We run delivery machines for canteens, clinics and small warehouses, and our own technicians keep them going. We want a self-driving, flat-deck delivery base with a mast that carries a navigation scanner.

1. Volume is 300 a year, at a mid-range price.
2. It carries 100 kg, with a footprint up to 500 x 400 mm, on a deck no higher than 420 mm.
3. It drives at 1 m/s for 8 hours on a charge, indoors on hard floors with 3 % ramps and 5 mm sills. It must stay put on a ramp with the power off.
4. It turns on the spot in a 1.1 m aisle. Limits: 550 mm wide, 900 mm long, 65 kg empty.
5. Ahead and to the sides, over at least 230 degrees, it must see objects 200 mm high.
6. The mast's scanner must see over racks. Some sites have 1.4 m racks and 1.7 m headroom; others have 1.7 m racks and 2.0 m doors. One build must suit both, reset by one technician with hand tools.
7. People push on masts. Empty, it must not tip under 40 N at the top, from any side. Loaded, the mast must take 100 N there undamaged.
8. Emergency stops must be in reach at front and rear. From 1 m/s it stops within 0.6 m, and drive power goes off even if the controller fails. One person must be able to wheel a dead machine away.
9. It charges at our existing docks: sprung contacts on the centre line, 133 and 154 mm above the floor, 43.2 V, 6.5 A.
10. Wheels, battery, scanners and electronics must come out with hand tools while the mast stands.
11. No cable may hang outside, and no raw sheet edge may meet hands or ankles.
12. The maker is a sheet-metal fabricator without drawing presses. The budget covers two small moulds at most.

# The design

**What the floor asks of the drive**

I aim for 55 kg empty, so 155 kg loaded. A 3 % ramp then costs 155 x 9.81 x 0.03 = 46 N. With about 31 N of rolling drag (an estimate), the steady need is 77 N. Stopping within 0.6 m calls for about 1 m/s², which gives 0.5 m. Down the ramp that takes 155 + 46 = 201 N at the tyres.

A 165 mm tyre on a 5 mm edge has a lever of √(82.5² - 77.5²) = 28 mm. With 710 N on the two tyres, climbing needs 710 x 28 / 82.5 = 241 N, or about 260 N with the casters' drag.

Two hub motors of 6 N m rated and 15 N m peak give 145 N and 364 N, and 822 degrees a second is 1.18 m/s. Geared motors would add force at the sills, but would take room inboard of the wheels. Each hub has a spring-applied 6 N m brake. Together they hold 145 N, about a 9 % slope.

**Turning in 1.1 m**

The drive axle lies near the body's middle, with four swivel casters at the corners. A rear axle with casters only in front would be simpler. Moved back to the rear casters' line, though, it would put the console 695 mm from the turning centre, a circle of 1.39 m. With the axle in the middle, the console's corner sweeps about 950 mm and the body 850 mm.

**Keeping weight on the driven tyres**

Six wheels on a rigid frame would leave the driven pair hanging in any dip, so each motor slides vertically, 15 mm down and 10 mm up. A swinging arm would let motor torque lift or press the tyre; straight guides don't.

Four springs of 1.2 N/mm press with about 38 N each. Adding the 9.6 kg of the wheel units, the tyres carry about 245 N empty. Springs alone would leave little more under load, and the 201 N stop would need a friction near 0.8. So a rubber buffer of 45 N/mm on each side just touches when the deck is empty, and the casters are sprung too. Under 100 kg the body sinks about 5 mm and the tyres carry about 710 N, so the stop needs 201 / 710 = 0.28.

Each slider hangs on two 12 mm hardened rods in ball bushings whose centres are 45 mm apart. The tyre runs 54 mm outboard of the rods, so its 355 N puts up to 355 x 54 / 45 / 2 = 213 N on a bushing. A motor's peak push of 182 N at the floor, 193 mm below the upper bushing, adds 182 x 193 / 45 / 2 = 390 N fore and aft on each lower one. The bushings' life over sills is therefore to be tested. Axle blocks and guide housings are milled from aluminium 6061. The bushing bores are reamed in one set-up, and the rods float by 0.1 mm in their blocks until their lower locknuts are tightened.

**A mast for two ceilings**

The mast stands at the front, which leaves 600 mm of clear deck behind it. A mast in the middle would split the deck. A fixed mast can't both pass under 1.7 m and see over 1.7 m racks, two lengths would mean two builds, and a motor lift would pay for a move made once per site. So a 1.2 mm aluminium sleeve slides by hand over a 1.5 mm steel mast, and six M4 screws clamp it. The top is at 1,630 mm down and 1,820 mm up.

A 100 N push at the raised top puts 100 x 0.634 = 63 N m on the clamp. Three screws sit on the rear and three on the right side, so a push from any direction loads at least one row in its own plane, with up to 634 N over its 100 mm. At the foot the moment is 100 x 1.444 = 144 N m, and the 150 x 45 mm tube sees about 14 MPa; at its cable opening, higher up, it is about 20 MPa.

The foot stands 117 mm ahead of the front post's screws, on a 3 mm steel hat beam. An open hat twists easily, so a 2 mm sole closes it to a box between post and mast. The 9 kg battery lies low behind the axle and offsets about three quarters of the mast's forward moment.

**Seeing low and wide**

The low scanner looks out of a slot from 143 to 192 mm high. A straight rear wall would either cut its view or push the frame back from under the mast. A blunt V stays just behind the sight lines to the body's sides and leaves about 260 degrees. A depth camera above the slot and one under the screen watch the floor ahead.

**Sheet metal that is safe to touch**

At 300 a year, laser cutting and folding need no dedicated press tools. The frame is 2 and 3 mm S235, with a 5 mm cap on the front post, tabbed and welded. The skin is 1.2 mm DC01, welded into one hood and powder-coated. The deck is 2 mm 5052, for its mass. The hatch has 175 vents, so it is punched with a cluster tool.

The side skirts are hemmed inward. The nose's lower edge is folded under at 3 mm radius, and a welded 6 mm wire carries that radius round each corner. The other edges within reach are brushed before bending or tumbled. The two moulds go to the screen's bezel and the charging contacts' pads.

**Stopping without the controller**

Both stop buttons, one on the console and one in a recessed cup at the rear, feed a safety relay. Its instant output commands the driver's quick stop. After 1.3 s its delayed output drops the contactor and the brakes' supply. To move a dead machine, someone holds the start button and a reserve battery frees the brakes.

**Energy, cables and docking**

The 38.4 V, 27 Ah pack holds 1,037 Wh; 120 W for 8 hours takes 960 Wh. The charging bars are 12 mm high, centred at 136.5 and 158 mm, so the dock's contacts touch them empty and after the rear sinks by an estimated 7.5 mm.

Each motor lead crosses under the driver in a slack bow, so that it bends gently as the wheel moves. The bow hangs about 63 mm above the floor, 30 mm below the skirts. When the wheel droops fully, the lead gains 106.1 - 104.9 = 1.2 mm of slack and the bow sinks about 2 mm more. A 1.5 mm aluminium pan under the base therefore encloses both bows, with its floor at 50 mm. Its ends are open toward the axle blocks, 10 mm away, so that the leads can rise and fall with the wheels. Mast cables run inside the beam and tube, with a loop that pays out 190 mm.

**Order of building and repair**

Casters, guides and drive units go on the frame first, then electronics, cable pan and battery. The dressed hood is lowered on, followed by beam, mast, sleeve and deck.

For repair, four M3 screws free the deck. The battery lifts out after the electronics tray and strap, and a drive unit drops out below once four M4 screws have freed the cable pan, its lead is unplugged and its upper locknuts are off. Driver and computer come out through windows in the beam, the computer standing on end. The low scanner drops out below. The top one comes off with four M4 screws, and each caster with four M6 screws from below.

**Check against the brief**

The model below still lacks the larger pack, the higher rear stop and the taller charging bars called for here; it can't be released without them.

- Deck: met, 373 mm high, with 600 x 458 mm of mat behind the mast. Payload: the wheels' share is worked out above; the deck's strength is to be tested.
- Speed: met, 1.18 m/s. Ramp and parking: met, 77 N of 145 N, and holding to about 9 %.
- Sills: met with the load near the deck's middle. With 100 kg placed 150 mm further forward I estimate 415 N, above the 364 N peak, so a standing start is missed and it needs a run-up. The controller therefore backs off and takes one at 0.5 m/s: the 51 N lacking, over at most 28 mm of travel, is 1.4 J, and 155 kg bring 19 J. This is to be tested, on wet floors too.
- Eight hours: missed as the pack ages. A new one has 8 % to spare on paper, but the 120 W is an estimate, to be tested; down to 80 %, the pack lasts 1,037 x 0.8 / 120 = 6.9 hours. To last until it is down to 80 %, with a tenth more in case the estimate is low, it must start with 960 x 1.1 / 0.8 = 1,320 Wh, about 35 Ah; its room and mass are to be worked out.
- Size: met, 472 mm over the screw heads, about 790 mm over the console. Mass: 55 kg is the target, 10 kg under the limit; to be weighed. Aisle: met, about 950 mm.
- Low view: met, about 260 degrees through a slot that ends at 192 mm. Racks and headroom: met, with the scanner's window from 1,581 mm down and 1,771 mm up. One technician can reset it with a hex key: six M4 screws, and under 2 kg to lift.
- Tipping: 540 N x 0.179 m / 1.82 m = 53 N at the worst caster position, less the buffers' give and the lean that the driven wheels' 15 mm of droop allows; to be worked out and tested.
- Mast at 100 N: the tube's 20 MPa is far under its steel's yield of at least 140 MPa. The clamp's grip through plastic shims is to be tested, and the screws checked after settling.
- Stop buttons: met at the front, about 1.1 m up, missed at the rear. The one there is only 302 mm above the floor, too low for someone standing, so another must go on a removable post at a rear corner of the deck, at least 0.6 m up. A load 400 mm wide leaves 458 - 400 = 58 mm for it; its stiffness and lead are to be worked out. Drive power goes off after 1.3 s, whatever the controller does. Stopping: 0.5 m by calculation, which leaves relay and driver 0.1 s to respond; to be tested. Dead machine: about 31 N loaded, to be tested.
- Docking: met empty, but not shown loaded. The estimated sink leaves about 2 mm at the tightest edge. When it backs in, though, the casters' wheels swing forward. With the rear ones at the end of their 8 mm and the front ones unmoved, the bars sink 8 x 614 / 486 = 10 mm, and the lower one's top, at 132.4 mm, misses its contact at 133 mm. The bars must be taller; their height is to be worked out, then tested.
- Edges: met. Coating alone would leave a laser-cut edge sharp. Outside, a finger can reach the lower edge of the sleeve's front plate, 13 mm above the console, when the mast is up. Inside, technicians handle the battery strap and both trays, and lift units out past the mast beam, the frame's walls, bulkheads and front post, and the rear plate's lip. All these edges are therefore brushed before bending or welding. Cables: met, at the sides and mast by the sheet metal and underneath by the pan. The leads of the low scanner and the ultrasonic sensors also dip below the base, but stay about 15 mm above the skirts' lower edge.
- Repair: met. The battery is a workshop job, since the tray above it comes out first.
- Moulds: met, two. Price: not costed; parts and work must be priced at 300 a year before release.

design.py (build123d, millimetres) builds the pieces and their assembly, and ends with product, the parts list, where each made piece names the folder of its shop programs. Its other words: bodies: what moves as one, the first standing still; joins: how the copies of a body hold; joints: a tree, each at 0 in the pose drawn; holds_by: the pair that keeps a setting, or hand, or load; stops: copies that meet at the end of a range; rolls: how it runs on the floor; springs: their two ends; cables: drawn only; order: each copy with the way it comes from, and how far; show: about six seconds of the product at work; along: threaded on before the wire is fixed; bends: pressed aside as the other moves; carries: the load of its use; yearly: how many are made in a year; spec: the ratings, loads, sizes and flows of such a product; drives: what moves each axis; tools: tool points with their payload. Part 1 of 4:

FILE: design.py
"""Flat-deck delivery robot with a telescopic lidar mast: x to its right, y forward, z up, origin under the drive axle."""

import functools
import math

from build123d import *


# Hood
HALF, REAR, SKIRT, DECK = 235, -322, 93, 370
SKIN = 1.2
SHEET_BREAK, SQUARE_HOLE = 0.25, 10  # large blanks that a hand meets are brushed on both faces before they are bent; holes under 10 stay square for nuts and studs
REAR_CORNER, FRONT_CORNER = 40, 45
FRONT, FRONT_LEAN, FRONT_LEG = 375, 8, 55
NOSE, NOSE_LEAN = 378, 24
NOSE_R, NOSE_RETURN, WIRE_BEND, WIRE_TAIL, WIRE_GAP = 3, 16, 44, 12, 0.35  # the nose's edge is folded under, and a wire of the fold's radius carries it round each corner
HEM_R, HEM_LEG, HEM_START = 0.6, 10, REAR + REAR_CORNER + 4  # the side skirts are hemmed inward
SLOT_LOW, SLOT_HIGH, SLOT_END = 143, 192, 112
VEE_ANGLE, VEE_FLAT = 40, 55
VEE_SCREW_X, VEE_SCREW_Z = 175, 180
INNER, REAR_IN = HALF - SKIN, REAR + SKIN
VEE_TIP = SLOT_END + (INNER - VEE_FLAT) * math.tan(math.radians(VEE_ANGLE))
LIGHT_Z, LIGHT_HEIGHT, LIGHT_POINT = 168, 22, 7
LIGHT_MARKS = [(-258, 0), (12, 36), (48, 72)]
LIGHT_Y, LIGHT_LENGTH, LIGHT_STUDS, LIGHT_RISE = -89, 382, 366, 9
DIFFUSER = 3
CLIPS = [(-100, 205), (230, 203)]

# Rear face
HATCH_W, HATCH_H, HATCH_Z, HATCH_CORNER = 188, 82, 307.5, 2
HATCH_SCREWS = [(x, HATCH_Z + z) for x in (-89.5, 0, 89.5) for z in (-36.5, 36.5)]
VENT_D, VENT_PITCH, VENT_COLUMNS, VENT_ROWS, VENT_Z = 2.5, 5, 35, 5, 286
HATCH_FRAME_SCREWS = [(-110, 279.5), (110, 348)]
FAN_X, FAN_Z, FAN_HOLES, FAN_T = 62, 294, 32, 10  # 40 mm fan
SPEAKER_RIM, PORT_FLANGE = 3.5, 3.5
STOP_X, STOP_Z, CUP_D, CUP_WALL, CUP_DEPTH = 155, 302, 57, 1.5, 40
IR_W, IR_H, IR_Z, IR_SCREW_Z = 60, 38, 188, 172.5
IR_NOTCH_W, IR_NOTCH_Z = 50, 177
SEAT_Z, SEAT_HALF, SEAT_TAPER, SEAT_PLAY = 149, 46, 10, 0.3  # the receiver plate seats and centres the hood in the rear plate's notch
ROW_SCREWS = [(x, 182) for x in (-174, -120, 120, 174)]
PANEL_HALF, PANEL_TOP = 178, 147
SCORE_X, SCORE_Z, SCORE_W, SCORE_DEPTH = (125, 168), (98, 135), 0.75, 0.3
PANEL_STUDS = [(-145, 141), (145, 141)]
BAR_Z, BAR_L, BAR_H, BAR_T, BAR_STUDS = (136.5, 158), 82, 12, 2.5, 56
PAD_L, PAD_H, PAD_T, PAD_FLOOR, PAD_SPIGOT = 90, 20, 3, 1.5, 6.3
BACKING_T, BAR_STUD_L, LUG_T, LUG_L, LUG_D = 2, 22, 0.8, 16, 4.5
SONAR_X, SONAR_Z, SONAR_D = 15, 110, 18  # M18 x 1
SOCKET_X, SWITCH_X, PORT_Z, PORT_EARS = 75, -72, 144, 36
SEAM, HOOD_HOLE = 0.5, 3.8  # the wide holes take up the welded hood's scatter

# Frame
SHEET = 2
BASE_Z, BASE_T, BASE_HALF, BASE_FRONT = 130, 3, 228, 350
WING_FRONT, TONGUE_HALF = 302, 68
BASE_RIB_L, BASE_RIB_H, BASE_RIB_Y, BASE_RIBS, HOOD_SEAT = 212, 30, 74, [(100, 0), (108, 34)], 175  # ribs by their x at the rear end and their outward angle
BASE_RIB_DEEP = (90, 135)  # ahead of this stretch a rib tapers, clear of the caster's wheel at the top of its travel
FLOOR, BASE_REAR = BASE_Z + BASE_T, REAR_IN + SHEET
WALL_X, WALL_STEP, REAR_PLATE_TOP = 163, -235, 196
LIP_Z, LIP_L, LIP_ANGLE = 198, 12, 30
WALL_TABS, BULKHEAD_TABS, TAB = (-295, -130, 125), (-85, 85), 20
BULKHEAD_Y, LEDGE_Z, LEDGE_W = 78, 322, 24
POST_HALF, HOOD_SHIM = 192, 1  # shims of 0.5 to 1.5, dropped in once the hood is on, take up its length
POST_CAP_HALF, POST_CAP_W, POST_CAP_T = 125, 24, 5
POST_TOP = LEDGE_Z - SHEET - POST_CAP_T
POST_BACK, POST_BEND = SKIN + HOOD_SHIM, 4  # bent wider than the other sheets, so that break_edges doesn't take its shallow bends for cut edges
BEAM_HALF, BEAM_FOOT, BEAM_FRONT, BEAM_T, SOLE_Y = 83, 23, 365, 3, 188
LEDGE_SCREWS, POST_SCREWS = [[(x, y) for x in (-97, 97) for y in rows] for rows in ((-92, 92), (208,))]
BEARER_Y, BEARER_HALF, BEARER_WAIST, BEARER_TIP = 324, 226, 40, 22
STIFFENER_Y = (-205, -135)

# Deck
MAT_T, MAT_INSET = 3, 6
DECK_T, DECK_FLANGE, DECK_PLAY, DECK_GAP = 2, 16, 0.1, 1  # play where it is screwed, gap elsewhere
DECK_UNDER = DECK - DECK_T
RIM_Z, RIM_SCREWS_REAR, RIM_SCREWS_SIDE = 361, (-186, 186), (-190, 140)

# Drive wheels and suspension
WHEEL_D, WHEEL_W, WHEEL_X, RIM_D = 165, 46, 194, 136
AXLE_Z, AXLE_D, AXLE_FLATS = WHEEL_D / 2, 16, 14
BLOCK_X0, BLOCK_X1, BLOCK_L, BLOCK_Z = 105, 160, 140, 35
SPLIT, CAP_L, CAP_TOP = 2, 52, 100
HOLLOW, HOLLOW_DEPTH = (45, 78, 11), 22  # the pocket under the axle block: width, length, corner
CAP_SCREWS = [(x, y) for x in (118, 147) for y in (-18, 18)]
ROD_X, ROD_Y, ROD_END = 140, (-55, 55), 27
ROD_D, ROD_PLAY, ROD_FLOAT = 12, 0.01, 0.1  # h6 shafting, which floats in its seats until the lower locknuts are tightened
ROD_SEAT, NUT_SEAT, SPRING_SEAT, TOP_STUD, ROD_WAY = 57, 45, 72, 18, 14
BUMP, DROOP = 10, 15
BUMP_BUFFER_X, LOAD_BUFFER_X = -11, 10  # from the rods; the load buffer just touches when the deck is empty, and passes the payload on to the tyre
BUFFER_HOLES = [(BUMP_BUFFER_X, 0), (LOAD_BUFFER_X, 0)]
BUSH_D, BUSH_L, BUSH_SPACER, BUSH_SPACER_D, BUSH_SPACER_WALL = 21, 30, 15, 20, 2  # LM12UU ball bushings in H7 bores
HOUSING_W, HOUSING_H, HOUSING_FOOT, HOUSING_GAP = 36, 2 * BUSH_L + BUSH_SPACER + 0.5, 12, 80
HOUSING_SCREWS, GUIDE_CAP_SCREWS = [(x, y) for x in (-10, 10) for y in (-26, 26)], [(-13, -10), (13, 10)]
GUIDE_TOP = FLOOR + HOUSING_H
ROD_TOP = GUIDE_TOP + SHEET + DROOP
SPRING_D, SPRING_WIRE, SPRING_COILS, SPRING_FREE = 20, 1.8, 15, 90
SPRING_L = BASE_Z - SPRING_SEAT

# Spring-loaded casters: plate 95 x 70 with holes on 75 x 50
CASTER_D, CASTER_W, CASTER_TRAIL = 100, 32, 32
PIVOT_Y, PIVOT_Z, CASTER_SWING = 22, -54, 8  # the arm's pivot, from the middle of the plate's top; its swing in degrees is 8 mm at the wheel
PUCK_D, PUCK_L, PUCK_Y, PUCK_Z = 16, 25, 6, -34  # the arm's spring, set to 170 N at the wheel in front and to 70 N behind
CASTER_X, CASTER_REAR, CASTER_FRONT = 158, -230, 256
CASTER_HOLES = [(x, y) for x in (-37.5, 37.5) for y in (-25, 25)]
CASTERS = [(x, y) for y in (CASTER_REAR, CASTER_FRONT) for x in (-CASTER_X, CASTER_X)]

# Battery and electronics
BATTERY_W, BATTERY_L, BATTERY_H, BATTERY_Y = 220, 180, 150, -196
OUTLET_Y, OUTLET_Z, OUTLET_RISE = -30, 100, 7
GRIP_W, GRIP_L, GRIP_DEPTH = 115, 90, 45
STRAP_T, STRAP_Y, STRAP_W, STRAP_GAP = 1.5, -165, 50, 3
STRAP_SCREWS = [(x, y) for x in (-126, 126) for y in (-13, 13)]
CUSHION_L, CUSHIONS = 36, [(-86, 0), (86, 0)]
BATTERY_Z = FLOOR + STRAP_T
TRAY_Y, TRAY_L, TRAY_Z, RAIL_W, RAIL_L = -172, 128, 296, 18, 110
RAIL_SCREWS = [(152, y) for y in (-42, 42)]
BOARD_T, BOARD_CORNER, BOARD_HOLE, BOARD_Z = 1.6, 3, 3.2, TRAY_Z + 10
POWER_X, POWER_SIZE, CONTROL_X, CONTROL_SIZE, BOARD_EDGE = -8, (136, 104), -116, (64, 104), 5
CONTACTOR_AT, FUSE_AT, TRAY_GROMMET_AT, EAR_PITCH = (84, 22), (108, -40), (132, 10), 52
SUPPLY_FUSE_AT, PRECHARGE_FUSE_AT, BLADE_PITCH, BLADE_BODY, BLADE_H = (123, -13), (123, 44), 34, 22, 16
MODULE_X, MODULE_W, MODULE_L, MODULE_PITCH, RELAY_H, RESERVE_H = 108, 22.5, 99, 114, 114, 60  # safety relay on the left, reserve battery on the right
DRIVER_HOLES = [(x, y) for x in (-38, 38) for y in (-69, 69)]
COMPUTER_Y, COMPUTER_HOLES = 148, [(x, y) for x in (-62, 62) for y in (-30, 30)]
MOTOR_GROMMETS, MOTOR_SAG = [(72, 50), (-72, -50)], 16  # each motor's lead crosses under the driver in a slack bow, and rises on the far side
BASE_GROMMET_AT = (0, 228)
PAN_HALF, PAN_L, PAN_DEPTH, PAN_FOOT = 95, 150, 80, 20  # the pan under the base that encloses the motor leads' bows
PAN_SCREWS = [(x, y) for x in (-60, 60) for y in (-88, 88)]
GROMMET_D, MAST_GROMMET_D, MOTOR_GROMMET_D, MOTOR_LEAD = 22, 30, 40, 7  # a motor's plug, 34 x 16, passes the hole of 40
POWER_PLUGS = {"battery": (60, -18), "dock": (18, -44), "socket": (38, -44), "link": (-57, 0), "left light": (-48, -44), "fan": (-30, -44), "rear stop": (-14, -44), "right light": (60, 20),
               "display": (-44, 44), "top lidar": (-30, 44), "computer": (-16, 44), "low lidar": (-2, 44), "driver": (11.5, 44), "contactor": (29.5, 44), "console stop": (45, 44), "start": (55, 44),
               "safety relay": (-43, 25), "reserve": (60, 31)}
CONTROL_PLUGS = {"link": (22, 0), "left sonar": (-14, -44), "right sonar": (0, -44), "dock sensor": (14, -44), "battery": (-26, -24), "driver": (-14, 44), "computer": (0, 44), "start": (14, 44)}

# Sensors
LIDAR_W, LIDAR_BASE, LOW_LIDAR_Y = 60, 37, 312
LIDAR_HOLES = [(x, y) for x in (-24, 24) for y in (-24, 24)]
LIDAR_BRACKET_SCREWS = [(x, y) for x in (-50, 50) for y in (-18, 18)]
CAMERA_W, CAMERA_H, CAMERA_DEPTH, CAMERA_Z = 85, 20, 20, 207
CAMERA_SCREWS, CAMERA_STUDS, CAMERA_PLUG = (-25, 25), (-55, 55), (18, 11)  # the window passes a USB-C plug of 12.4 x 6.5

# Mast
MAST_Y, MAST_W, MAST_D, MAST_T = 325, 150, 45, 1.5
MAST_TOP, MAST_TRAVEL, MAST_PORT_Z = 1262, 190, 912
FLANGE_W, FLANGE_D, FLANGE_T, FLANGE_SINK = 160, 80, 6, 11.2
FLANGE_SCREWS = [(x, y) for x in (-68, -26, 26, 68) for y in (-33, 33)]
FOOT_WAY = (100, MAST_D - 8, 10)
COLLAR_T, COLLAR_H, RIB_T, RIB_FOOT, RIBS_X = 2, 43, 3, 14, (-52, 0, 52)
FOOT_BAR_D, FOOT_BAR_H, FOOT_BARS_X = 5, 41, (-40, 40)
MAST_Z, MAST_FACE = DECK + FLANGE_T, MAST_Y + MAST_D / 2
STRIP_W, STRIP_T, STRIP_TOP, STRIP_ROOT, SHIM, SHIM_L = 12, 4, 1290, 24, 1.5, 120  # the nut strips hang from the sleeve, above the mast's top
SLEEVE_W, SLEEVE_D = MAST_W + 2 * (SHIM + SKIN), MAST_D + 2 * (SHIM + SKIN)
SLEEVE_Z, SLEEVE_TOP = 936, 1535
CLAMP_Z, CLAMP_PITCH, CLAMP_SIDE_Y = 996, 50, 12
WINDOW_W, WINDOW_H, WINDOW_Z = 60, 30, 1470
LOOP_CLAMPS = [(MAST_T - MAST_W / 2, 1195), (SLEEVE_W / 2 - SKIN, 1445)]  # x and z in mast and sleeve
CAP_T, SPACER, LIDAR_PLATE_T = 3, 6, 3
SPACERS = [(x, y) for x in (-58, 58) for y in (-16, 16)]
TOP_LIDAR_Z = SLEEVE_TOP + SPACER + LIDAR_PLATE_T

# Console
SCREEN_Y, SCREEN_Z, SCREEN_LEAN = 433, 1055, 25
BEZEL_W, BEZEL_H, BEZEL_DEPTH, BEZEL_CORNER, BEZEL_WALL, DRAFT = 200, 158, 24, 18, 2.5, 1.5
GLASS_W, GLASS_H, GLASS_T, LCD_W, LCD_H, LEDGE_T = 184, 101, 1.8, 165, 94, 2.2
BEZEL_SCREWS = [(x, y) for x in (-89, 89) for y in (-58, 0, 58)]
SCREEN_PLATE_T, TAPE = 1.5, 0.5
CHIN_Z, CHIN_ANGLE, CHIN_TIP = 857, 46, 461
SHELF_Z, SHELF_BACK, NOTCH_Y, NOTCH_TOP = 1113, 352.5, 372, 1052
BUTTON_X, BUTTON_Y, BUTTON_HOLE, BUTTON_FLAT = 37, 365.5, 16.2, 7.1  # 16 mm panel buttons, with a flat against turning
BUTTON_PLATE_T, BUTTON_PLATE_D, BUTTON_NOTCH, SHELF_SCREWS = 1.5, 24, 25, [(x, BUTTON_Y) for x in (-63, 63)]
CHIN_BRACKET_W, CHIN_SCREWS = 66, [(x, -59) for x in CAMERA_SCREWS]
PANE_W, PANE_H, PANE_T, PANE_Y = 121, 41, 1.5, 439
USB_Y, USB_Z, USB_EARS = 404, 965, 28

# Standard parts: clearance holes, clinch nuts (shank, body, height), screw heads (across, high, key), nuts (across flats, high)
CLEAR = {3: 3.4, 4: 4.5, 5: 5.5, 6: 6.6, 8: 9}
CLINCH = {3: (4.2, 6.3, 1.5), 4: (5.4, 7.9, 2), 5: (6.4, 8.7, 2), 6: (8.7, 11, 4)}
BUTTON_HEAD = {3: (5.7, 1.65, 2), 4: (7.6, 2.2, 2.5), 5: (9.5, 2.75, 3)}
CAP_HEAD = {6: (10, 6, 5)}
NUT = {3: (5.5, 2.4), 4: (7, 3.2), 8: (13, 6.8)}
STANDOFF_D = 4.2

UP, DOWN, FORE, AFT, RIGHT, LEFT = (0, 0, 1), (0, 0, -1), (0, 1, 0), (0, -1, 0), (1, 0, 0), (-1, 0, 0)
ON, UNDER = (Align.CENTER, Align.CENTER, Align.MIN), (Align.CENTER, Align.CENTER, Align.MAX)
CUT = Mode.SUBTRACT


def sin(degrees):
    return math.sin(math.radians(degrees))


def cos(degrees):
    return math.cos(math.radians(degrees))


def tan(degrees):
    return math.tan(math.radians(degrees))


def at(point, way, across=None):
    """A place whose z points the given way; its x stays level."""
    return Plane(point, across or (RIGHT if abs(way[0]) < 1e-6 else (-way[1], way[0], 0)), way).location


def rear(x, z, depth=0):
    """A place on the rear face, or that deep behind it: x to the right, y up, z outward."""
    return at((x, REAR + depth, z), AFT)


def vee(x, z, depth=0):
    """A place on one of the slot's slanted walls, or that deep behind it."""
    way = Vector(math.copysign(sin(VEE_ANGLE), x), cos(VEE_ANGLE), 0)
    return at(Vector(x, VEE_TIP - (abs(x) - VEE_FLAT) * tan(VEE_ANGLE), z) - way * depth, tuple(way))


def front_y(z):
    return FRONT - (DECK - z) * tan(FRONT_LEAN)


def chin_z(y):
    return CHIN_Z + (y - MAST_FACE) * tan(CHIN_ANGLE)


def grid(pitch):
    return [(x * pitch / 2, y * pitch / 2) for x in (-1, 1) for y in (-1, 1)]


def board_holes(size):
    return [(x * (size[0] / 2 - BOARD_EDGE), y * (size[1] / 2 - BOARD_EDGE)) for x in (-1, 1) for y in (-1, 1)]


SCREEN = at((0, SCREEN_Y, SCREEN_Z), (0, cos(SCREEN_LEAN), sin(SCREEN_LEAN)), LEFT)
BEZEL = SCREEN * Pos(0, 0, -BEZEL_DEPTH)
SCREEN_BACK = BEZEL * Pos(0, 0, -SCREEN_PLATE_T)
SCREEN_HEEL = (SCREEN_BACK * Pos(0, -BEZEL_H / 2 - SEAM, 0)).position
SHELF_UNDER = SHELF_Z - BUTTON_PLATE_T
CAMERAS = [at((0, front_y(CAMERA_Z), CAMERA_Z), (0, cos(FRONT_LEAN), -sin(FRONT_LEAN))), at((0, PANE_Y, chin_z(PANE_Y)), (0, sin(CHIN_ANGLE), -cos(CHIN_ANGLE)))]
SIDES = [Rot(0, 0, 180), Location()]
LIGHTS = [at((s * INNER, LIGHT_Y, LIGHT_Z), (-s, 0, 0)) for s in (-1, 1)]
CLAMPS = [at((0, MAST_Y - SLEEVE_D / 2, CLAMP_Z), AFT), at((SLEEVE_W / 2, MAST_Y + CLAMP_SIDE_Y, CLAMP_Z), RIGHT)]
CLAMP_SCREWS = [(0, k * CLAMP_PITCH) for k in (-1, 0, 1)]
BAR_HOLES = [(-BAR_STUDS / 2, 0), (BAR_STUDS / 2, 0)]
LIGHT_HOLES = [(-LIGHT_STUDS / 2, 0), (LIGHT_STUDS / 2, 0)]
EAR_HOLES = [(-EAR_PITCH / 2, 0), (EAR_PITCH / 2, 0)]
BLADE_HOLES = [(-BLADE_PITCH / 2, 0), (BLADE_PITCH / 2, 0)]
MODULE_HOLES = [(0, -MODULE_PITCH / 2), (0, MODULE_PITCH / 2)]
PORT_HOLES = [(-PORT_EARS / 2, 0), (PORT_EARS / 2, 0)]
USB_HOLES = [(-USB_EARS / 2, 0), (USB_EARS / 2, 0)]
STANDOFFS = [(x0 + x, y) for x0, size in ((POWER_X, POWER_SIZE), (CONTROL_X, CONTROL_SIZE)) for x, y in board_holes(size)]
TRAY_NUTS = [(CONTACTOR_AT[0], CONTACTOR_AT[1] + e) for e, _ in EAR_HOLES] + [(FUSE_AT[0] + e, FUSE_AT[1]) for e, _ in EAR_HOLES]
BLADE_NUTS = [(x + e, y) for x, y in (SUPPLY_FUSE_AT, PRECHARGE_FUSE_AT) for e, _ in BLADE_HOLES]
MODULE_NUTS = [(s * MODULE_X, e) for s in (-1, 1) for _, e in MODULE_HOLES]
BASE_RIB_PLACES = [Pos(s * x, BASE_RIB_Y, BASE_Z) * Rot(0, 0, -s * angle) for s in (-1, 1) for x, angle in BASE_RIBS]
DECK_FRONT = front_y(DECK_UNDER) - SKIN - DECK_GAP
TRAY_SCREWS = [(s * x, y) for s in (-1, 1) for x, y in RAIL_SCREWS]
VEE_SCREWS = [vee(s * VEE_SCREW_X, VEE_SCREW_Z) for s in (-1, 1)]
RIM_SCREWS = [rear(x, RIM_Z) for x in RIM_SCREWS_REAR] + [at((HALF, y, RIM_Z), RIGHT) for y in RIM_SCREWS_SIDE]


def drill(places, d, reach=8):
    """Holes along each place's z, reaching that far to both sides."""
    with Locations(*places):
        Cylinder(d / 2, 2 * reach, mode=CUT)


def window(place, w, h, r=1, reach=4):
    """A rounded opening through the sheet at that place."""
    with BuildSketch(mode=Mode.PRIVATE) as opening:
        SlotOverall(w, h) if 2 * r >= h else RectangleRounded(w, h, r)
    extrude(place * opening.sketch, amount=reach, both=True, mode=CUT)


def button_hole(place):
    """A 16 mm button's hole, with its flat."""
    with BuildSketch(mode=Mode.PRIVATE) as opening:
        Circle(BUTTON_HOLE / 2)
        split(bisect_by=Plane.YZ.offset(BUTTON_FLAT), keep=Keep.BOTTOM)
    extrude(place * opening.sketch, amount=4, both=True, mode=CUT)


def outline(points, r=0):
    with BuildSketch(mode=Mode.PRIVATE) as face:
        Polygon(*points, align=None)
        if r:
            fillet(face.vertices(), r)
    return face.sketch


def both_sides(half):
    """The corners of a figure's right half, and after them their mirror images."""
    return half + [(-x, y) for x, y in half[::-1]]


def folded(points, t, r=None):
    """The section of a sheet t thick that lies to the left of a line, and is bent to inside radius r at each of its corners."""
    r, line = r or t, [Vector(*p) for p in points]
    normals = [Vector(a.Y - b.Y, b.X - a.X).normalized() for a, b in zip(line, line[1:])]
    pairs = list(zip([normals[0], *normals], [*normals, normals[-1]]))
    other = [p + (m + n) * (t / (1 + m.dot(n))) for p, (m, n) in zip(line, pairs)]
    with BuildSketch(mode=Mode.PRIVATE) as section:
        Polygon(*line, *other[::-1], align=None)
        for p, q, (m, n) in list(zip(line, other, pairs))[1:-1]:
            for corner, radius in zip((p, q) if m.cross(n).Z > 0 else (q, p), (r + t, r)):
                fillet(section.vertices().sort_by_distance(corner)[0], radius)
    return section.sketch


def channel(w, leg, t, r=None):
    """A U that is w wide outside, its back on the x axis and its legs up."""
    return folded([(-w / 2, leg), (-w / 2, 0), (w / 2, 0), (w / 2, leg)], t, r)


def hat(inner, rise, foot, t):
    """A hat section that stands on its feet on the x axis, inner wide and rise high inside."""
    return folded([(-inner / 2 - foot, 0), (-inner / 2, 0), (-inner / 2, rise), (inner / 2, rise), (inner / 2, 0), (inner / 2 + foot, 0)], t)


def break_edges(piece, t, least=SQUARE_HOLE):
    """Breaks the cut edges of a sheet t thick on both faces, but for round holes of less than that diameter."""
    cuts = [face for face in piece.faces() if 2 * face.area < t * sum(edge.length for edge in face.edges())]
    rims = [edge for face in cuts for edge in face.edges() if abs(edge.length - t) > 0.01]
    chamfer([edge for edge in rims if not edge.is_closed or 2 * edge.radius >= least], SHEET_BREAK)


def turned(points):
    """Revolves a half section (radius, z) about z."""
    revolve(Plane.XZ * outline(points), Axis.Z)


def hexagon(flats, z0, z1, mode=Mode.ADD):
    with BuildSketch(mode=Mode.PRIVATE) as section:
        RegularPolygon(flats / 2, 6, major_radius=False)
    extrude(Pos(0, 0, z0) * section.sketch, amount=z1 - z0, mode=mode)


# ---------------------------------------------------------------- Hood


def front_wrap(y, z, lean, z0, z1, *seams):
    """A sheet round the front between two heights: its face passes y at height z and leans out by lean; it ends on the planes seams."""
    with BuildPart(mode=Mode.PRIVATE) as mould:
        with BuildSketch(Plane((0, y, z), RIGHT, (0, sin(lean), cos(lean)))):
            RectangleRounded(2 * HALF, 600, FRONT_CORNER, align=(Align.CENTER, Align.MAX))
        extrude(amount=300, both=True)
        split(bisect_by=Plane.XY.offset(z0), keep=Keep.TOP)
        split(bisect_by=Plane.XY.offset(z1), keep=Keep.BOTTOM)
        for seam in seams:
            split(bisect_by=seam, keep=Keep.TOP)
    return [f for f in mould.faces() if abs(f.normal_at().Z) < 0.9 and f.normal_at().Y > -0.5]


def slot_plan(y, lean):
    """The floor or ceiling of the scanner slot: inside the leaning front, which passes y, and ahead of the slot's wall."""
    a = FRONT_CORNER - SKIN
    b, edge = a / cos(lean), y - SKIN / cos(lean)
    with BuildSketch(mode=Mode.PRIVATE) as plan:
        with BuildLine():
            Polyline((0, VEE_TIP), (VEE_FLAT, VEE_TIP), (INNER, SLOT_END), (INNER, edge - b))
            EllipticalCenterArc((INNER - a, edge - b), a, b, start_angle=0, arc_size=90)
            Line((INNER - a, edge), (0, edge))
            mirror(about=Plane.YZ)
        make_face()
    return plan.sketch


def hems(y0, y1):
    """Both side skirts from the height of the hem's leg down, round the fold and up again."""
    r, top = HEM_R + SKIN, SKIRT + HEM_LEG
    x, z = HALF - r, SKIRT + r
    with BuildSketch(mode=Mode.PRIVATE) as section:
        with BuildLine():
            for s in (-1, 1):
                Polyline((x + s * r, z), (x + s * r, top), (x + s * HEM_R, top), (x + s * HEM_R, z))
            CenterArc((x, z), r, 180, 180)
            CenterArc((x, z), HEM_R, 180, 180)
        make_face()
        mirror(about=Plane.YZ)
    extrude(Plane.XZ.offset(-y0) * section.sketch, amount=y1 - y0, dir=FORE)


FRONT_SEAM = Plane((0, FRONT - FRONT_LEG, DECK), RIGHT, (0, cos(FRONT_LEAN), -sin(FRONT_LEAN)))
NOSE_HEEL = NOSE - NOSE_R + NOSE_R / tan(45 - NOSE_LEAN / 2)  # where the nose's face, run on, meets the skirt's level
WIRE_X, WIRE_Y, WIRE_Z = HALF - NOSE_R - WIRE_BEND, NOSE - NOSE_R - WIRE_BEND, SKIRT + NOSE_R


def make_body_shell(brushed=True):
    with BuildPart() as shell:
        extrude(Pos(0, REAR, SKIRT) * channel(2 * HALF, FRONT - REAR, SKIN, REAR_CORNER - SKIN), amount=DECK - SKIRT)
        split(bisect_by=FRONT_SEAM, keep=Keep.BOTTOM)
        with Locations((0, SLOT_END, SLOT_HIGH)):
            Box(600, 300, 200, align=(Align.CENTER, Align.MIN, Align.MAX), mode=CUT)
        with Locations((0, HEM_START, SKIRT)):
            Box(600, SLOT_END - HEM_START, HEM_LEG, align=(Align.CENTER, Align.MIN, Align.MIN), mode=CUT)
        hems(HEM_START, SLOT_END)
        window(at((0, HEM_START - SKIN / 2, SKIRT), RIGHT), SKIN, 2 * (HEM_R + 2 * SKIN), 0.5, HALF + 1)  # the hems' reliefs
        window(rear(0, SKIRT), 2 * (PANEL_HALF + SEAM), 2 * (PANEL_TOP + SEAM - SKIRT))
        window(rear(0, HATCH_Z), HATCH_W + 2 * SEAM, HATCH_H + 2 * SEAM, HATCH_CORNER + SEAM)
        window(rear(0, IR_Z), IR_W, IR_H)
        drill([rear(STOP_X, STOP_Z)], CUP_D)
        drill([rear(x, BAR_Z[1]) for x, _ in BAR_HOLES], CLEAR[6])
        drill([*(rear(*p) for p in ROW_SCREWS), *RIM_SCREWS], HOOD_HOLE)
        drill([*(rear(*p) for p in HATCH_FRAME_SCREWS), *(at((HALF, y, z), RIGHT) for y, z in CLIPS)], CLEAR[3])
        drill([light * Pos(*p) for light in LIGHTS for p in LIGHT_HOLES], 3)
        low, high = LIGHT_Z - LIGHT_HEIGHT / 2, LIGHT_Z + LIGHT_HEIGHT / 2
        for y0, y1 in LIGHT_MARKS:
            chevron = outline([(y0, low), (y1, low), (y1 + LIGHT_POINT, LIGHT_Z), (y1, high), (y0, high), (y0 + LIGHT_POINT, LIGHT_Z)])
            extrude(Plane.YZ * chevron, amount=HALF + 1, both=True, mode=CUT)
        if brushed:
            break_edges(shell, SKIN)
    return shell.part


def make_front_panel(brushed=True):
    with BuildPart() as panel:
        thicken(front_wrap(FRONT, DECK, FRONT_LEAN, SLOT_HIGH, DECK, FRONT_SEAM), amount=-SKIN)
        window(CAMERAS[0], CAMERA_W + 1, CAMERA_H + 1, CAMERA_H)
        drill([CAMERAS[0] * Pos(x, 0) for x in CAMERA_STUDS], 3)
        if brushed:
            break_edges(panel, SKIN)
    return panel.part


def make_nose_skirt(brushed=True):  # at its corners it stands on the wires, and the groove between them is welded full and ground
    rise = math.sqrt(NOSE_R ** 2 - (NOSE_R - SKIN) ** 2) + WIRE_GAP
    side, front = WIRE_Z + rise, WIRE_Z + NOSE_R * sin(NOSE_LEAN) + rise * cos(NOSE_LEAN)
    on_wires = Plane((0, WIRE_Y, side), RIGHT, (0, side - front, WIRE_BEND + NOSE_R))
    fold = folded([(NOSE_HEEL - NOSE_RETURN, SKIRT), (NOSE_HEEL, SKIRT), (NOSE_HEEL - HEM_LEG * tan(NOSE_LEAN), SKIRT + HEM_LEG)], SKIN, NOSE_R - SKIN)
    with BuildPart() as skirt:
        thicken(front_wrap(NOSE_HEEL, SKIRT, -NOSE_LEAN, side, SLOT_LOW, Plane((0, SLOT_END, 0), RIGHT, FORE), on_wires), amount=-SKIN)
        extrude(Plane.YZ * fold, amount=WIRE_X - WIRE_TAIL - SEAM, both=True)
        hems(SLOT_END, WIRE_Y - WIRE_TAIL - SEAM)
        if brushed:
            break_edges(skirt, SKIN)
    return skirt.part


def make_nose_wire():
    with BuildPart() as wire:
        with BuildLine() as way:
            FilletPolyline((WIRE_BEND, -WIRE_TAIL), (WIRE_BEND, WIRE_BEND), (-WIRE_TAIL, WIRE_BEND), radius=WIRE_BEND)
        with BuildSketch(Plane((WIRE_BEND, -WIRE_TAIL, 0), z_dir=FORE)):
            Circle(NOSE_R)
        sweep(path=way.line)
    return wire.part


def make_nose_top(brushed=True):
    with BuildPart() as top:
        extrude(slot_plan(NOSE_HEEL - (SLOT_LOW - SKIN * sin(NOSE_LEAN) - SKIRT) * tan(NOSE_LEAN), NOSE_LEAN), amount=SKIN, dir=DOWN)
        window(Pos(0, LOW_LIDAR_Y), LIDAR_W + 4, LIDAR_W + 4, 3)
        if brushed:
            break_edges(top, SKIN)
    return top.part


def make_slot_ceiling():
    with BuildPart() as ceiling:
        extrude(slot_plan(front_y(SLOT_HIGH + SKIN * sin(FRONT_LEAN)), FRONT_LEAN), amount=SKIN, dir=UP)
    return ceiling.part


def make_slot_wall():
    with BuildPart() as wall:
        section = folded([(INNER, SLOT_END), (VEE_FLAT, VEE_TIP), (-VEE_FLAT, VEE_TIP), (-INNER, SLOT_END)], SKIN)
        extrude(Pos(0, 0, SLOT_LOW - SKIN) * section, amount=SLOT_HIGH - SLOT_LOW + 2 * SKIN)
        drill(VEE_SCREWS, HOOD_HOLE)
    return wall.part


def make_stop_cup():
    with BuildPart() as cup:
        Cylinder(CUP_D / 2 + CUP_WALL, CUP_DEPTH, align=ON)
        Hole(CUP_D / 2)
    return cup.part


def make_stop_cup_floor():
    with BuildPart() as floor:
        Cylinder(CUP_D / 2 + CUP_WALL, SKIN, align=ON)
        button_hole(Location())
    return floor.part


def make_hatch(brushed=True):
    with BuildPart() as hatch:
        with BuildSketch():
            RectangleRounded(HATCH_W, HATCH_H, HATCH_CORNER)
            with Locations((0, VENT_Z - HATCH_Z)), GridLocations(VENT_PITCH, VENT_PITCH, VENT_COLUMNS, VENT_ROWS):
                Circle(VENT_D / 2, mode=CUT)
            with Locations(*[(x, z - HATCH_Z) for x, z in HATCH_SCREWS]):
                Circle(CLEAR[3] / 2, mode=CUT)
        extrude(amount=SKIN)
        if brushed:
            break_edges(hatch, SKIN, VENT_D)
    return hatch.part


def make_hatch_frame():  # its top edge bears the deck's rear flange
    with BuildPart() as frame:
        with BuildSketch():
            RectangleRounded(232, 2 * (DECK - DECK_FLANGE - HATCH_Z), 3)
            RectangleRounded(72, 60, 5, mode=CUT)
        extrude(amount=SHEET)
        drill([(s * FAN_X, FAN_Z - HATCH_Z) for s in (-1, 1)], 37)
        drill([(s * FAN_X + x, FAN_Z - HATCH_Z + z) for s in (-1, 1) for x, z in grid(FAN_HOLES)], 3)
        drill([(x, z - HATCH_Z) for x, z in HATCH_SCREWS + HATCH_FRAME_SCREWS], CLINCH[3][0])
    return frame.part


def seat_outline(play):
    """The right half of the receiver plate's edge, or of the notch that it sits in."""
    return [(SEAT_HALF + play, SEAT_Z), (SEAT_HALF + play + (REAR_PLATE_TOP - SEAT_Z) * tan(SEAT_TAPER), REAR_PLATE_TOP)]


def make_receiver_plate():  # carries the upper charging bar and the dock receiver, which go on with the hood
    with BuildPart() as plate:
        extrude(rear(0, 0, SKIN) * outline(both_sides(seat_outline(0)), 2), amount=SHEET, dir=FORE)
        window(rear(0, REAR_PLATE_TOP), IR_NOTCH_W, 2 * (REAR_PLATE_TOP - IR_NOTCH_Z))
        drill([rear(0, IR_SCREW_Z)], CLEAR[3])
        drill([rear(x, BAR_Z[1]) for x, _ in BAR_HOLES], CLEAR[6] + 1)
    return plate.part


def make_hood_shim():  # hangs astride its screw
    with BuildPart() as shim:
        with BuildSketch():
            with Locations((0, 11)):
                RectangleRounded(16, 38, 2)
            with Locations((0, -10)):
                SlotOverall(23.6, CLEAR[3] + 0.2, rotation=90, mode=CUT)
        extrude(amount=HOOD_SHIM)
    return shim.part


def rear_panel_blank():
    with BuildPart() as panel:
        extrude(Plane.YZ * folded([(REAR, PANEL_TOP), (REAR, SKIRT), (REAR + 12, SKIRT)], SKIN), amount=PANEL_HALF, both=True)
        drill([rear(s * SONAR_X, SONAR_Z) for s in (-1, 1)], SONAR_D + 0.4)
        drill([rear(x, BAR_Z[0]) for x, _ in BAR_HOLES], CLEAR[6])
        drill([rear(*p) for p in PANEL_STUDS], 3)
        drill([rear(SOCKET_X, PANEL_TOP + 5)], 26)
        window(rear(SWITCH_X, PANEL_TOP), 11, 11)
    return panel.part


def score(s, out=0):
    """The line of the fine seam in the rear panel's right or left corner, or one so far outside it."""
    return [(s * SCORE_X[0], SCORE_Z[1] + out), (s * (SCORE_X[1] + out), SCORE_Z[1] + out), (s * (SCORE_X[1] + out), SCORE_Z[0])]


def make_rear_panel():
    with BuildPart() as panel:
        add(rear_panel_blank())
        break_edges(panel, SKIN)
        for s in (-1, 1):
            extrude(rear(0, 0) * outline(score(s, SCORE_W / 2) + score(s, -SCORE_W / 2)[::-1]), amount=SCORE_DEPTH, dir=FORE, mode=CUT)
    return panel.part


def make_charging_bar():
    with BuildPart() as bar:
        with BuildSketch():
            SlotOverall(BAR_L, BAR_H)
        extrude(amount=BAR_T)
        drill(BAR_HOLES, 4)
    return bar.part


def make_contact_pad():
    with BuildPart() as pad:
        with BuildSketch():
            SlotOverall(PAD_L, PAD_H)
        extrude(amount=PAD_T, taper=3)
        with BuildSketch(Plane.XY.offset(PAD_FLOOR)):
            SlotOverall(BAR_L + 0.8, BAR_H + 0.8)
        extrude(amount=PAD_T, taper=-3, mode=CUT)
        fillet(pad.edges().filter_by_position(Axis.Z, PAD_FLOOR - 0.01, PAD_FLOOR + 0.01), 0.4)
        with Locations(*BAR_HOLES):  # spigots that line the holes in the steel
            Cone(PAD_SPIGOT / 2 - 0.05, PAD_SPIGOT / 2, 2.8, align=UNDER)
        drill(BAR_HOLES, 4.3)
    return pad.part


def make_contact_backing():
    with BuildPart() as backing:
        with BuildSketch():
            RectangleRounded(BAR_STUDS + 18, 13, 2)
        extrude(amount=BACKING_T)
        drill(BAR_HOLES, CLEAR[4])
    return backing.part


def make_light_diffuser():
    with BuildPart() as diffuser:
        with BuildSketch():
            RectangleRounded(LIGHT_LENGTH, LIGHT_HEIGHT + 8, 2)
        extrude(amount=DIFFUSER)
        drill(LIGHT_HOLES, 5)
    return diffuser.part


def make_light_bracket():
    with BuildPart() as bracket:
        extrude(Plane.XZ * hat(LIGHT_LENGTH - 36, LIGHT_RISE, 18, SKIN), amount=LIGHT_HEIGHT / 2, both=True)
        drill(LIGHT_HOLES, CLEAR[4])
    return bracket.part


def make_camera_bracket():
    with BuildPart() as bracket:
        extrude(Plane.XZ * hat(CAMERA_W + 5, CAMERA_DEPTH - SKIN, 17, SKIN), amount=CAMERA_H / 2 + 1, both=True)
        drill([(x, 0) for x in CAMERA_STUDS + CAMERA_SCREWS], CLEAR[3], 30)
        window(Pos(0, 0, CAMERA_DEPTH), *CAMERA_PLUG, 2)
    return bracket.part


# ---------------------------------------------------------------- Frame and deck


def make_base_plate(brushed=True):
    with BuildPart() as plate:
        with BuildSketch():
            with Locations((0, BASE_REAR)):
                RectangleRounded(2 * BASE_HALF, WING_FRONT - BASE_REAR, 35, align=(Align.CENTER, Align.MIN))
                RectangleRounded(2 * TONGUE_HALF, BASE_FRONT - BASE_REAR, 8, align=(Align.CENTER, Align.MIN))
            with Locations(*[(s * (WHEEL_X - WHEEL_W / 2 - 3 + 50), 0) for s in (-1, 1)]):
                RectangleRounded(100, 158, 5, mode=CUT)
            with Locations((0, BASE_FRONT)):
                RectangleRounded(LIDAR_W + 8, 2 * (BASE_FRONT - LOW_LIDAR_Y + LIDAR_W / 2 + 4), 4, mode=CUT)
            with Locations((0, BASE_REAR)):
                RectangleRounded(84, 58, 4, mode=CUT)
            with Locations(*[(s * (WALL_X + SHEET / 2), y) for s in (-1, 1) for y in WALL_TABS]):
                Rectangle(SHEET + 0.3, TAB + 0.3, mode=CUT)
            with Locations(*[(x, s * (BULKHEAD_Y + SHEET / 2)) for s in (-1, 1) for x in BULKHEAD_TABS], (0, VEE_TIP - POST_BACK - SHEET / 2)):
                Rectangle(TAB + 0.3, SHEET + 0.3, mode=CUT)
            with Locations(*[Pos(0, 0, -BASE_Z) * rib * Pos(0, HOOD_SEAT) for rib in BASE_RIB_PLACES]):
                Rectangle(BASE_T + 0.3, TAB + 0.3, mode=CUT)
        extrude(amount=BASE_T)
        drill([(x0 + x, y0 + y) for x0, y0 in CASTERS for x, y in CASTER_HOLES], CLINCH[6][0])
        drill([(s * ROD_X + x, y) for s in (-1, 1) for x, y in HOUSING_SCREWS], CLINCH[6][0])
        drill([(s * ROD_X, y) for s in (-1, 1) for y in ROD_Y], ROD_WAY)
        drill([(s * (ROD_X + x), y) for s in (-1, 1) for x, y in BUFFER_HOLES], CLEAR[6])
        drill([(x, STRAP_Y + y) for x, y in STRAP_SCREWS], CLINCH[5][0])
        drill(MOTOR_GROMMETS, MOTOR_GROMMET_D)
        drill([BASE_GROMMET_AT], GROMMET_D)
        for y, w, l in ((BATTERY_Y + 5, 170, 140), (0, 70, 110), (COMPUTER_Y, 104, 66)):  # covered by the battery tray, the driver and the computer
            window(Pos(0, y), w, l, 10)
        drill([*DRIVER_HOLES, *MODULE_NUTS, *PAN_SCREWS, *((x, LOW_LIDAR_Y + y) for x, y in LIDAR_BRACKET_SCREWS)], CLINCH[4][0])
        drill([(x, COMPUTER_Y + y) for x, y in COMPUTER_HOLES], CLEAR[4])
        if brushed:
            break_edges(plate, BASE_T)
    return plate.part


def make_base_rib():  # stiffens a front caster's wing; its tab rises through the base, and the hood's nose sits on it
    seat, (back, front) = SLOT_LOW - SKIN - BASE_Z, (HOOD_SEAT - TAB / 2, HOOD_SEAT + TAB / 2)
    side = [(0, 0), (0, -10), *((y, -BASE_RIB_H) for y in BASE_RIB_DEEP), (BASE_RIB_L, -14), (BASE_RIB_L, 0), (front, 0), (front, seat), (back, seat), (back, 0)]
    with BuildPart() as rib:
        extrude(Plane.YZ * outline(side), amount=BASE_T / 2, both=True)
    return rib.part


def make_right_wall(brushed=True):  # its brushed front edge meets the post
    top, end = DECK_UNDER, vee(WALL_X + SHEET - SHEET_BREAK, 0).position.Y - (POST_BACK + SHEET) / cos(VEE_ANGLE)
    side = [(BASE_REAR, FLOOR), (end, FLOOR), (end, POST_TOP), (end - 30, top - 6), (WALL_STEP, top - 6), (WALL_STEP, REAR_PLATE_TOP), (BASE_REAR, REAR_PLATE_TOP)]
    with BuildPart() as wall:
        extrude(Plane.YZ.offset(WALL_X) * outline(side), amount=SHEET, dir=RIGHT)
        ledge = folded([(WALL_X + LEDGE_W, top), (WALL_X, top), (WALL_X, top - 6)], SHEET)
        extrude(Plane.XZ.offset(-WALL_STEP) * ledge, amount=end - 30 - WALL_STEP, dir=FORE)
        with Locations(*[(WALL_X + SHEET / 2, y, FLOOR) for y in WALL_TABS]):
            Box(SHEET, TAB, BASE_T - 0.5, align=UNDER)
        for y, z, w, h in ((-155, 220, 120, 110), (0, 260, 116, 150), (123, 260, 50, 150)):
            window(at((WALL_X, y, z), RIGHT), w, h, 15)
        if brushed:
            break_edges(wall, SHEET)
    return wall.part


def make_left_wall(brushed=True):
    with BuildPart() as wall:
        add(mirror(make_right_wall(brushed), Plane.YZ, mode=Mode.PRIVATE))
    return wall.part


def make_tray_rail():
    with BuildPart() as rail:
        extrude(Plane.XZ * folded([(WALL_X, -14), (WALL_X, 0), (WALL_X - RAIL_W, 0)], SHEET), amount=RAIL_L / 2, both=True)
        drill(RAIL_SCREWS, CLINCH[4][0], 3)
    return rail.part


def make_bulkhead(brushed=True):
    with BuildPart() as bulkhead:
        extrude(Plane.YZ * folded([(BULKHEAD_Y + LEDGE_W, LEDGE_Z), (BULKHEAD_Y, LEDGE_Z), (BULKHEAD_Y, FLOOR)], SHEET), amount=WALL_X, both=True)
        with Locations(*[(x, BULKHEAD_Y + SHEET / 2, FLOOR) for x in BULKHEAD_TABS]):
            Box(TAB, SHEET, BASE_T - 0.5, align=UNDER)
        for s in (-1, 1):
            window(at((s * 75, BULKHEAD_Y, 226), FORE), 120, 136, 15)
        drill([(x, y, LEDGE_Z) for x, y in LEDGE_SCREWS if y > 0], CLINCH[5][0])
        if brushed:
            break_edges(bulkhead, SHEET)
    return bulkhead.part


def vee_line(half, depth):
    """The plan of the slot's wall, that deep behind it, from right to left."""
    end = vee(half, 0, depth).position
    return both_sides([(end.X, end.Y), (VEE_FLAT - depth * tan(VEE_ANGLE / 2), VEE_TIP - depth)])


def make_front_post(brushed=True):
    tip = VEE_TIP - POST_BACK
    with BuildPart() as post:
        extrude(Pos(0, 0, FLOOR) * folded(vee_line(POST_HALF, POST_BACK), SHEET, POST_BEND), amount=POST_TOP - FLOOR)
        with Locations((0, tip - SHEET / 2, FLOOR)):
            Box(TAB, SHEET, BASE_T - 0.5, align=UNDER)
        window(at((0, tip, 250), FORE), 60, 70, 10)
        for s in (-1, 1):
            window(vee(s * 110, 225, POST_BACK), 80, 110, 15)
        drill(VEE_SCREWS, CLINCH[3][0])
        if brushed:
            break_edges(post, SHEET)
    return post.part


def make_post_cap():  # takes the beam's front screws
    with BuildPart() as cap:
        extrude(outline(vee_line(POST_CAP_HALF, POST_BACK) + vee_line(POST_CAP_HALF, POST_BACK + POST_CAP_W)[::-1], 4), amount=POST_CAP_T, dir=UP)
        drill(POST_SCREWS, 5)
    return cap.part


def make_rear_plate(brushed=True):  # its lip leads the hood's skin on
    notch = seat_outline(SEAT_PLAY)
    with BuildPart() as plate:
        section = folded([(REAR_IN + LIP_L * sin(LIP_ANGLE), LIP_Z + LIP_L * cos(LIP_ANGLE)), (REAR_IN, LIP_Z), (REAR_IN, BASE_Z - 5)], SHEET)
        extrude(Plane.YZ * section, amount=186, both=True)
        fillet(plate.edges().filter_by(Axis.Y).group_by(Axis.Z)[0], 3)
        extrude(rear(0, 0) * outline(both_sides([*notch, (notch[1][0], LIP_Z + 2 * LIP_L)]), 1), amount=2 * LIP_L, dir=FORE, mode=CUT)
        for x in (SOCKET_X, SWITCH_X):
            window(rear(x, PORT_Z), 26.5, 11.5)
            drill([rear(x + e, PORT_Z) for e, _ in PORT_HOLES], 3)
        drill([rear(*p) for p in ROW_SCREWS], CLINCH[3][0])
        drill([rear(*p) for p in PANEL_STUDS], CLEAR[4])
        drill([rear(x, BAR_Z[0]) for x, _ in BAR_HOLES], CLEAR[6] + 1)
        if brushed:  # the lip's edges, on both sides of the notch
            chamfer(plate.edges().filter_by(Axis.X).sort_by(Axis.Z)[-4:], SHEET_BREAK)
    return plate.part


def make_mast_beam(brushed=True):
    rise, back = DECK_UNDER - BEAM_T - LEDGE_Z, -BULKHEAD_Y - LEDGE_W
    with BuildPart() as beam:
        extrude(Plane.XZ.offset(-back) * hat(2 * (BEAM_HALF - BEAM_T), rise, BEAM_FOOT + BEAM_T, BEAM_T), amount=BEAM_FRONT - back, dir=FORE)
        drill(LEDGE_SCREWS + POST_SCREWS, CLEAR[6])
        drill([(x, MAST_Y + y, rise) for x, y in FLANGE_SCREWS], CLINCH[5][0])
        drill([(0, MAST_Y, rise)], MAST_GROMMET_D)
        for y, length in ((0, 160), (145, 100)):  # the driver and the computer come out through these
            window(Pos(0, y, rise), 110, length, 15)
        if brushed:
            break_edges(beam, BEAM_T)
    return beam.part


def make_beam_sole(brushed=True):  # closes the beam to a box from the post to the mast
    with BuildPart() as sole:
        with BuildSketch():
            with Locations((0, SOLE_Y)):
                RectangleRounded(2 * (BEAM_HALF + BEAM_FOOT), BEARER_Y - SOLE_Y, 3, align=(Align.CENTER, Align.MIN))
        extrude(amount=-SHEET)
        drill(POST_SCREWS, CLEAR[6])
        if brushed:
            break_edges(sole, SHEET)
    return sole.part

def make_deck_bearer():  # carries the deck's front corners
    top, foot = DECK_UNDER - LEDGE_Z, BEAM_HALF + BEAM_FOOT + 1
    with BuildPart() as bearer:
        with BuildSketch(Plane.XZ):
            add(outline(both_sides([(foot, -BEARER_WAIST), (BEARER_HALF, top - BEARER_TIP), (BEARER_HALF, top)]), 3))
            Rectangle(2 * BEAM_HALF + 0.6, top, align=(Align.CENTER, Align.MIN), mode=CUT)
            Rectangle(2 * foot, 2 * BEAM_T + 1, align=(Align.CENTER, Align.MIN), mode=CUT)
        extrude(amount=SHEET, dir=FORE)
    return bearer.part


def make_foot_pad():  # fills the deck's notch under the mast
    with BuildPart() as pad:
        with BuildSketch():
            with Locations((0, -FLANGE_D / 2)):
                RectangleRounded(FLANGE_W, DECK_FRONT - MAST_Y + FLANGE_D / 2, 2, align=(Align.CENTER, Align.MIN))
            RectangleRounded(*FOOT_WAY, mode=CUT)
        extrude(amount=DECK_T)
        drill(FLANGE_SCREWS, CLEAR[6])
    return pad.part


def make_deck_plate(brushed=True):
    left, right, back = DECK_GAP - INNER, INNER - DECK_PLAY, REAR_IN + DECK_PLAY
    middle, root = (back + DECK_FRONT) / 2, 3 * DECK_T
    rims = [(Pos(0, back) * Rot(0, 0, -90), 2 * (HALF - REAR_CORNER) - 4)]
    rims += [(Pos(x, middle) * turn, DECK_FRONT - back - 2 * FRONT_CORNER - 8) for x, turn in zip((left, right), SIDES)]
    with BuildPart() as deck:
        with BuildSketch() as plan:
            with Locations(((left + right) / 2, middle)):
                Rectangle(right - left, DECK_FRONT - back)
            fillet(plan.vertices().group_by(Axis.Y)[0], REAR_CORNER - SKIN + SEAM)
            fillet(plan.vertices().group_by(Axis.Y)[-1], FRONT_CORNER - SKIN + SEAM)
        extrude(amount=-DECK_T)
        for place, length in rims:  # flanges with their reliefs
            window(place, 2 * root, length + 2 * DECK_T, 0.6)
            extrude(place * Plane.XZ.location * folded([(0, -DECK_FLANGE), (0, 0), (-root, 0)], DECK_T), amount=length / 2, both=True)
        drill([Pos(0, 0, -DECK) * screw for screw in RIM_SCREWS], CLINCH[3][0], 5)
        window(Pos(0, MAST_Y + FLANGE_D / 2), FLANGE_W + 2 * DECK_GAP, 2 * (FLANGE_D + DECK_GAP), 3)  # the deck lifts off round the mast
        if brushed:
            break_edges(deck, DECK_T)
    return deck.part


def make_deck_stiffener():
    with BuildPart() as stiffener:
        extrude(Plane.YZ * channel(32, DECK_FLANGE, DECK_T), amount=WALL_X - 4, both=True)
    return stiffener.part


def make_deck_mat():
    with BuildPart() as mat:
        with BuildSketch() as plan:
            with Locations((0, (FRONT + REAR) / 2)):
                Rectangle(2 * (HALF - MAT_INSET), FRONT - REAR - 2 * MAT_INSET)
            fillet(plan.vertices().group_by(Axis.Y)[0], REAR_CORNER - MAT_INSET)
            fillet(plan.vertices().group_by(Axis.Y)[-1], FRONT_CORNER - MAT_INSET)
            with Locations((0, MAST_Y + FLANGE_D / 2)):
                RectangleRounded(FLANGE_W + 2 * SEAM, 2 * (FLANGE_D + SEAM), 3, mode=CUT)
            fillet(plan.vertices().group_by(Axis.Y)[-1].sort_by(Axis.X)[1:3], 1)
        extrude(amount=MAT_T)
    return mat.part


MAT_STRIP_Y = MAST_Y + FLANGE_D / 2 + SEAM
MAT_STRIP_W = FRONT - MAT_INSET - MAT_STRIP_Y


def make_mat_strip():  # the mat's edge ahead of the mast stays when the deck lifts off
    with BuildPart() as strip:
        Box(FLANGE_W, MAT_STRIP_W, MAT_T, align=ON)
    return strip.part


def make_battery_tray(brushed=True):
    with BuildPart() as tray:
        extrude(Plane.YZ * channel(BATTERY_L + 2 * STRAP_T + 4, 20, STRAP_T), amount=BATTERY_W / 2, both=True)
        with BuildSketch():
            with Locations((0, STRAP_Y - BATTERY_Y)):
                RectangleRounded(BATTERY_W + 52, STRAP_W, 3)
        extrude(amount=STRAP_T)
        drill([(x, STRAP_Y - BATTERY_Y + y) for x, y in STRAP_SCREWS], CLEAR[5])
        if brushed:
            break_edges(tray, STRAP_T)
    return tray.part


def make_battery_strap(brushed=True):
    with BuildPart() as strap:
        extrude(Plane.XZ * hat(BATTERY_W + 2, BATTERY_H + STRAP_GAP, 25, STRAP_T), amount=STRAP_W / 2, both=True)
        drill(STRAP_SCREWS, CLEAR[6])
        if brushed:
            break_edges(strap, STRAP_T)
    return strap.part


def make_battery_pad():  # squeezed by a quarter under each corner of the strap
    with BuildPart() as pad:
        with BuildSketch():
            RectangleRounded(CUSHION_L, STRAP_W - 4, 3)
        extrude(amount=STRAP_GAP + 1)
    return pad.part


def make_electronics_tray(brushed=True):
    with BuildPart() as tray:
        extrude(Plane.YZ * channel(TRAY_L, 13, SHEET), amount=WALL_X - SHEET, both=True)
        drill(STANDOFFS, STANDOFF_D, 3)
        drill(TRAY_NUTS + BLADE_NUTS, CLINCH[4][0], 3)
        drill([TRAY_GROMMET_AT], GROMMET_D)
        drill(TRAY_SCREWS, CLEAR[5])
        if brushed:
            break_edges(tray, SHEET)
    return tray.part


def make_cable_pan(brushed=True):  # its open ends face the axle blocks, so that the motor leads can move
    with BuildPart() as pan:
        extrude(Plane.YZ * hat(PAN_L, PAN_DEPTH, PAN_FOOT, STRAP_T), amount=PAN_HALF, both=True)
        drill(PAN_SCREWS, CLEAR[4])
        if brushed:
            break_edges(pan, STRAP_T)
    return pan.part


def make_lidar_bracket():
    with BuildPart() as bracket:
        extrude(Plane.XZ * hat(LIDAR_W + 12, BASE_Z - SLOT_LOW + LIDAR_BASE, 24, SHEET), amount=LIDAR_W / 2, both=True)
        drill(LIDAR_BRACKET_SCREWS, CLEAR[4])
        drill(LIDAR_HOLES, CLEAR[3], 40)
    return bracket.part


def bare_board(size):
    with BuildPart() as board:
        with BuildSketch():
            RectangleRounded(*size, BOARD_CORNER)
        extrude(amount=BOARD_T)
        drill(board_holes(size), BOARD_HOLE)
    return board.part


def make_power_board():
    return bare_board(POWER_SIZE)


def make_control_board():
    return bare_board(CONTROL_SIZE)


# ---------------------------------------------------------------- Suspension

BLOCK_H, BLOCK_W, BLOCK_MID = AXLE_Z - SPLIT / 2 - BLOCK_Z, BLOCK_X1 - BLOCK_X0, (BLOCK_X0 + BLOCK_X1) / 2
CAP_H, GROOVE_W, GROOVE_DEPTH = CAP_TOP - AXLE_Z - SPLIT / 2, AXLE_D + 0.2, (AXLE_FLATS - SPLIT) / 2
CAP_HOLES, ROD_HOLES = [(x - BLOCK_MID, y) for x, y in CAP_SCREWS], [(ROD_X - BLOCK_MID, y) for y in ROD_Y]
TAP_DEPTH, TAP_DRILL_DEPTH, POCKET_D, STUD_HOLE, EDGE_R, LEAD_IN = 16, 20, 22, 8.5, 3, 0.5
GUIDE_CAP_HOLES, M4_DEPTH, M4_DRILL_DEPTH = [(x, y0 + y) for y0 in ROD_Y for x, y in GUIDE_CAP_SCREWS], 9, 12


def mouth(places, d):
    """Lead-in chamfers on holes that open upward at these places."""
    with Locations(*places):
        Cone(d / 2, d / 2 + LEAD_IN, LEAD_IN, align=UNDER, mode=CUT)


def make_axle_block():
    with BuildPart() as block:
        with BuildSketch():
            RectangleRounded(BLOCK_W, BLOCK_L, EDGE_R)
        extrude(amount=BLOCK_H)
        with Locations((0, 0, BLOCK_H)):  # groove for the axle's flat
            Box(BLOCK_W, GROOVE_W, GROOVE_DEPTH, align=UNDER, mode=CUT)
        drill([(*p, BLOCK_H) for p in CAP_HOLES], 6, TAP_DEPTH)
        drill([(*p, BLOCK_H) for p in CAP_HOLES], 5, TAP_DRILL_DEPTH)
        drill([(*p, BLOCK_H) for p in ROD_HOLES], POCKET_D, BLOCK_H + BLOCK_Z - SPRING_SEAT)
        drill([(*p, BLOCK_H) for p in ROD_HOLES], ROD_D + ROD_FLOAT, BLOCK_H + BLOCK_Z - ROD_SEAT)
        drill(ROD_HOLES, POCKET_D, NUT_SEAT - BLOCK_Z)
        drill(ROD_HOLES, STUD_HOLE, BLOCK_H)
        mouth([(*p, SPRING_SEAT - BLOCK_Z) for p in ROD_HOLES], ROD_D + ROD_FLOAT)
        window(Location(), *HOLLOW, HOLLOW_DEPTH)
    return block.part


def make_axle_cap():
    with BuildPart() as cap:
        with BuildSketch():
            RectangleRounded(BLOCK_W, CAP_L, EDGE_R)
        extrude(amount=CAP_H)
        Box(BLOCK_W, GROOVE_W, GROOVE_DEPTH, align=ON, mode=CUT)
        drill(CAP_HOLES, CLEAR[6], CAP_H)
    return cap.part


def make_guide_housing():
    with BuildPart() as housing:
        with BuildSketch():
            RectangleRounded(HOUSING_W, BLOCK_L, EDGE_R)
        extrude(amount=HOUSING_H)
        with Locations((0, 0, HOUSING_FOOT)):
            Box(HOUSING_W, HOUSING_GAP, HOUSING_H, align=ON, mode=CUT)
        drill([(0, y) for y in ROD_Y], BUSH_D, HOUSING_H)
        mouth([(0, y, HOUSING_H) for y in ROD_Y], BUSH_D)
        drill(HOUSING_SCREWS, CLEAR[6], HOUSING_H)
        drill(BUFFER_HOLES, 6, HOUSING_H)
        drill([(*p, HOUSING_H) for p in GUIDE_CAP_HOLES], 4, M4_DEPTH)
        drill([(*p, HOUSING_H) for p in GUIDE_CAP_HOLES], 3.3, M4_DRILL_DEPTH)
    return housing.part
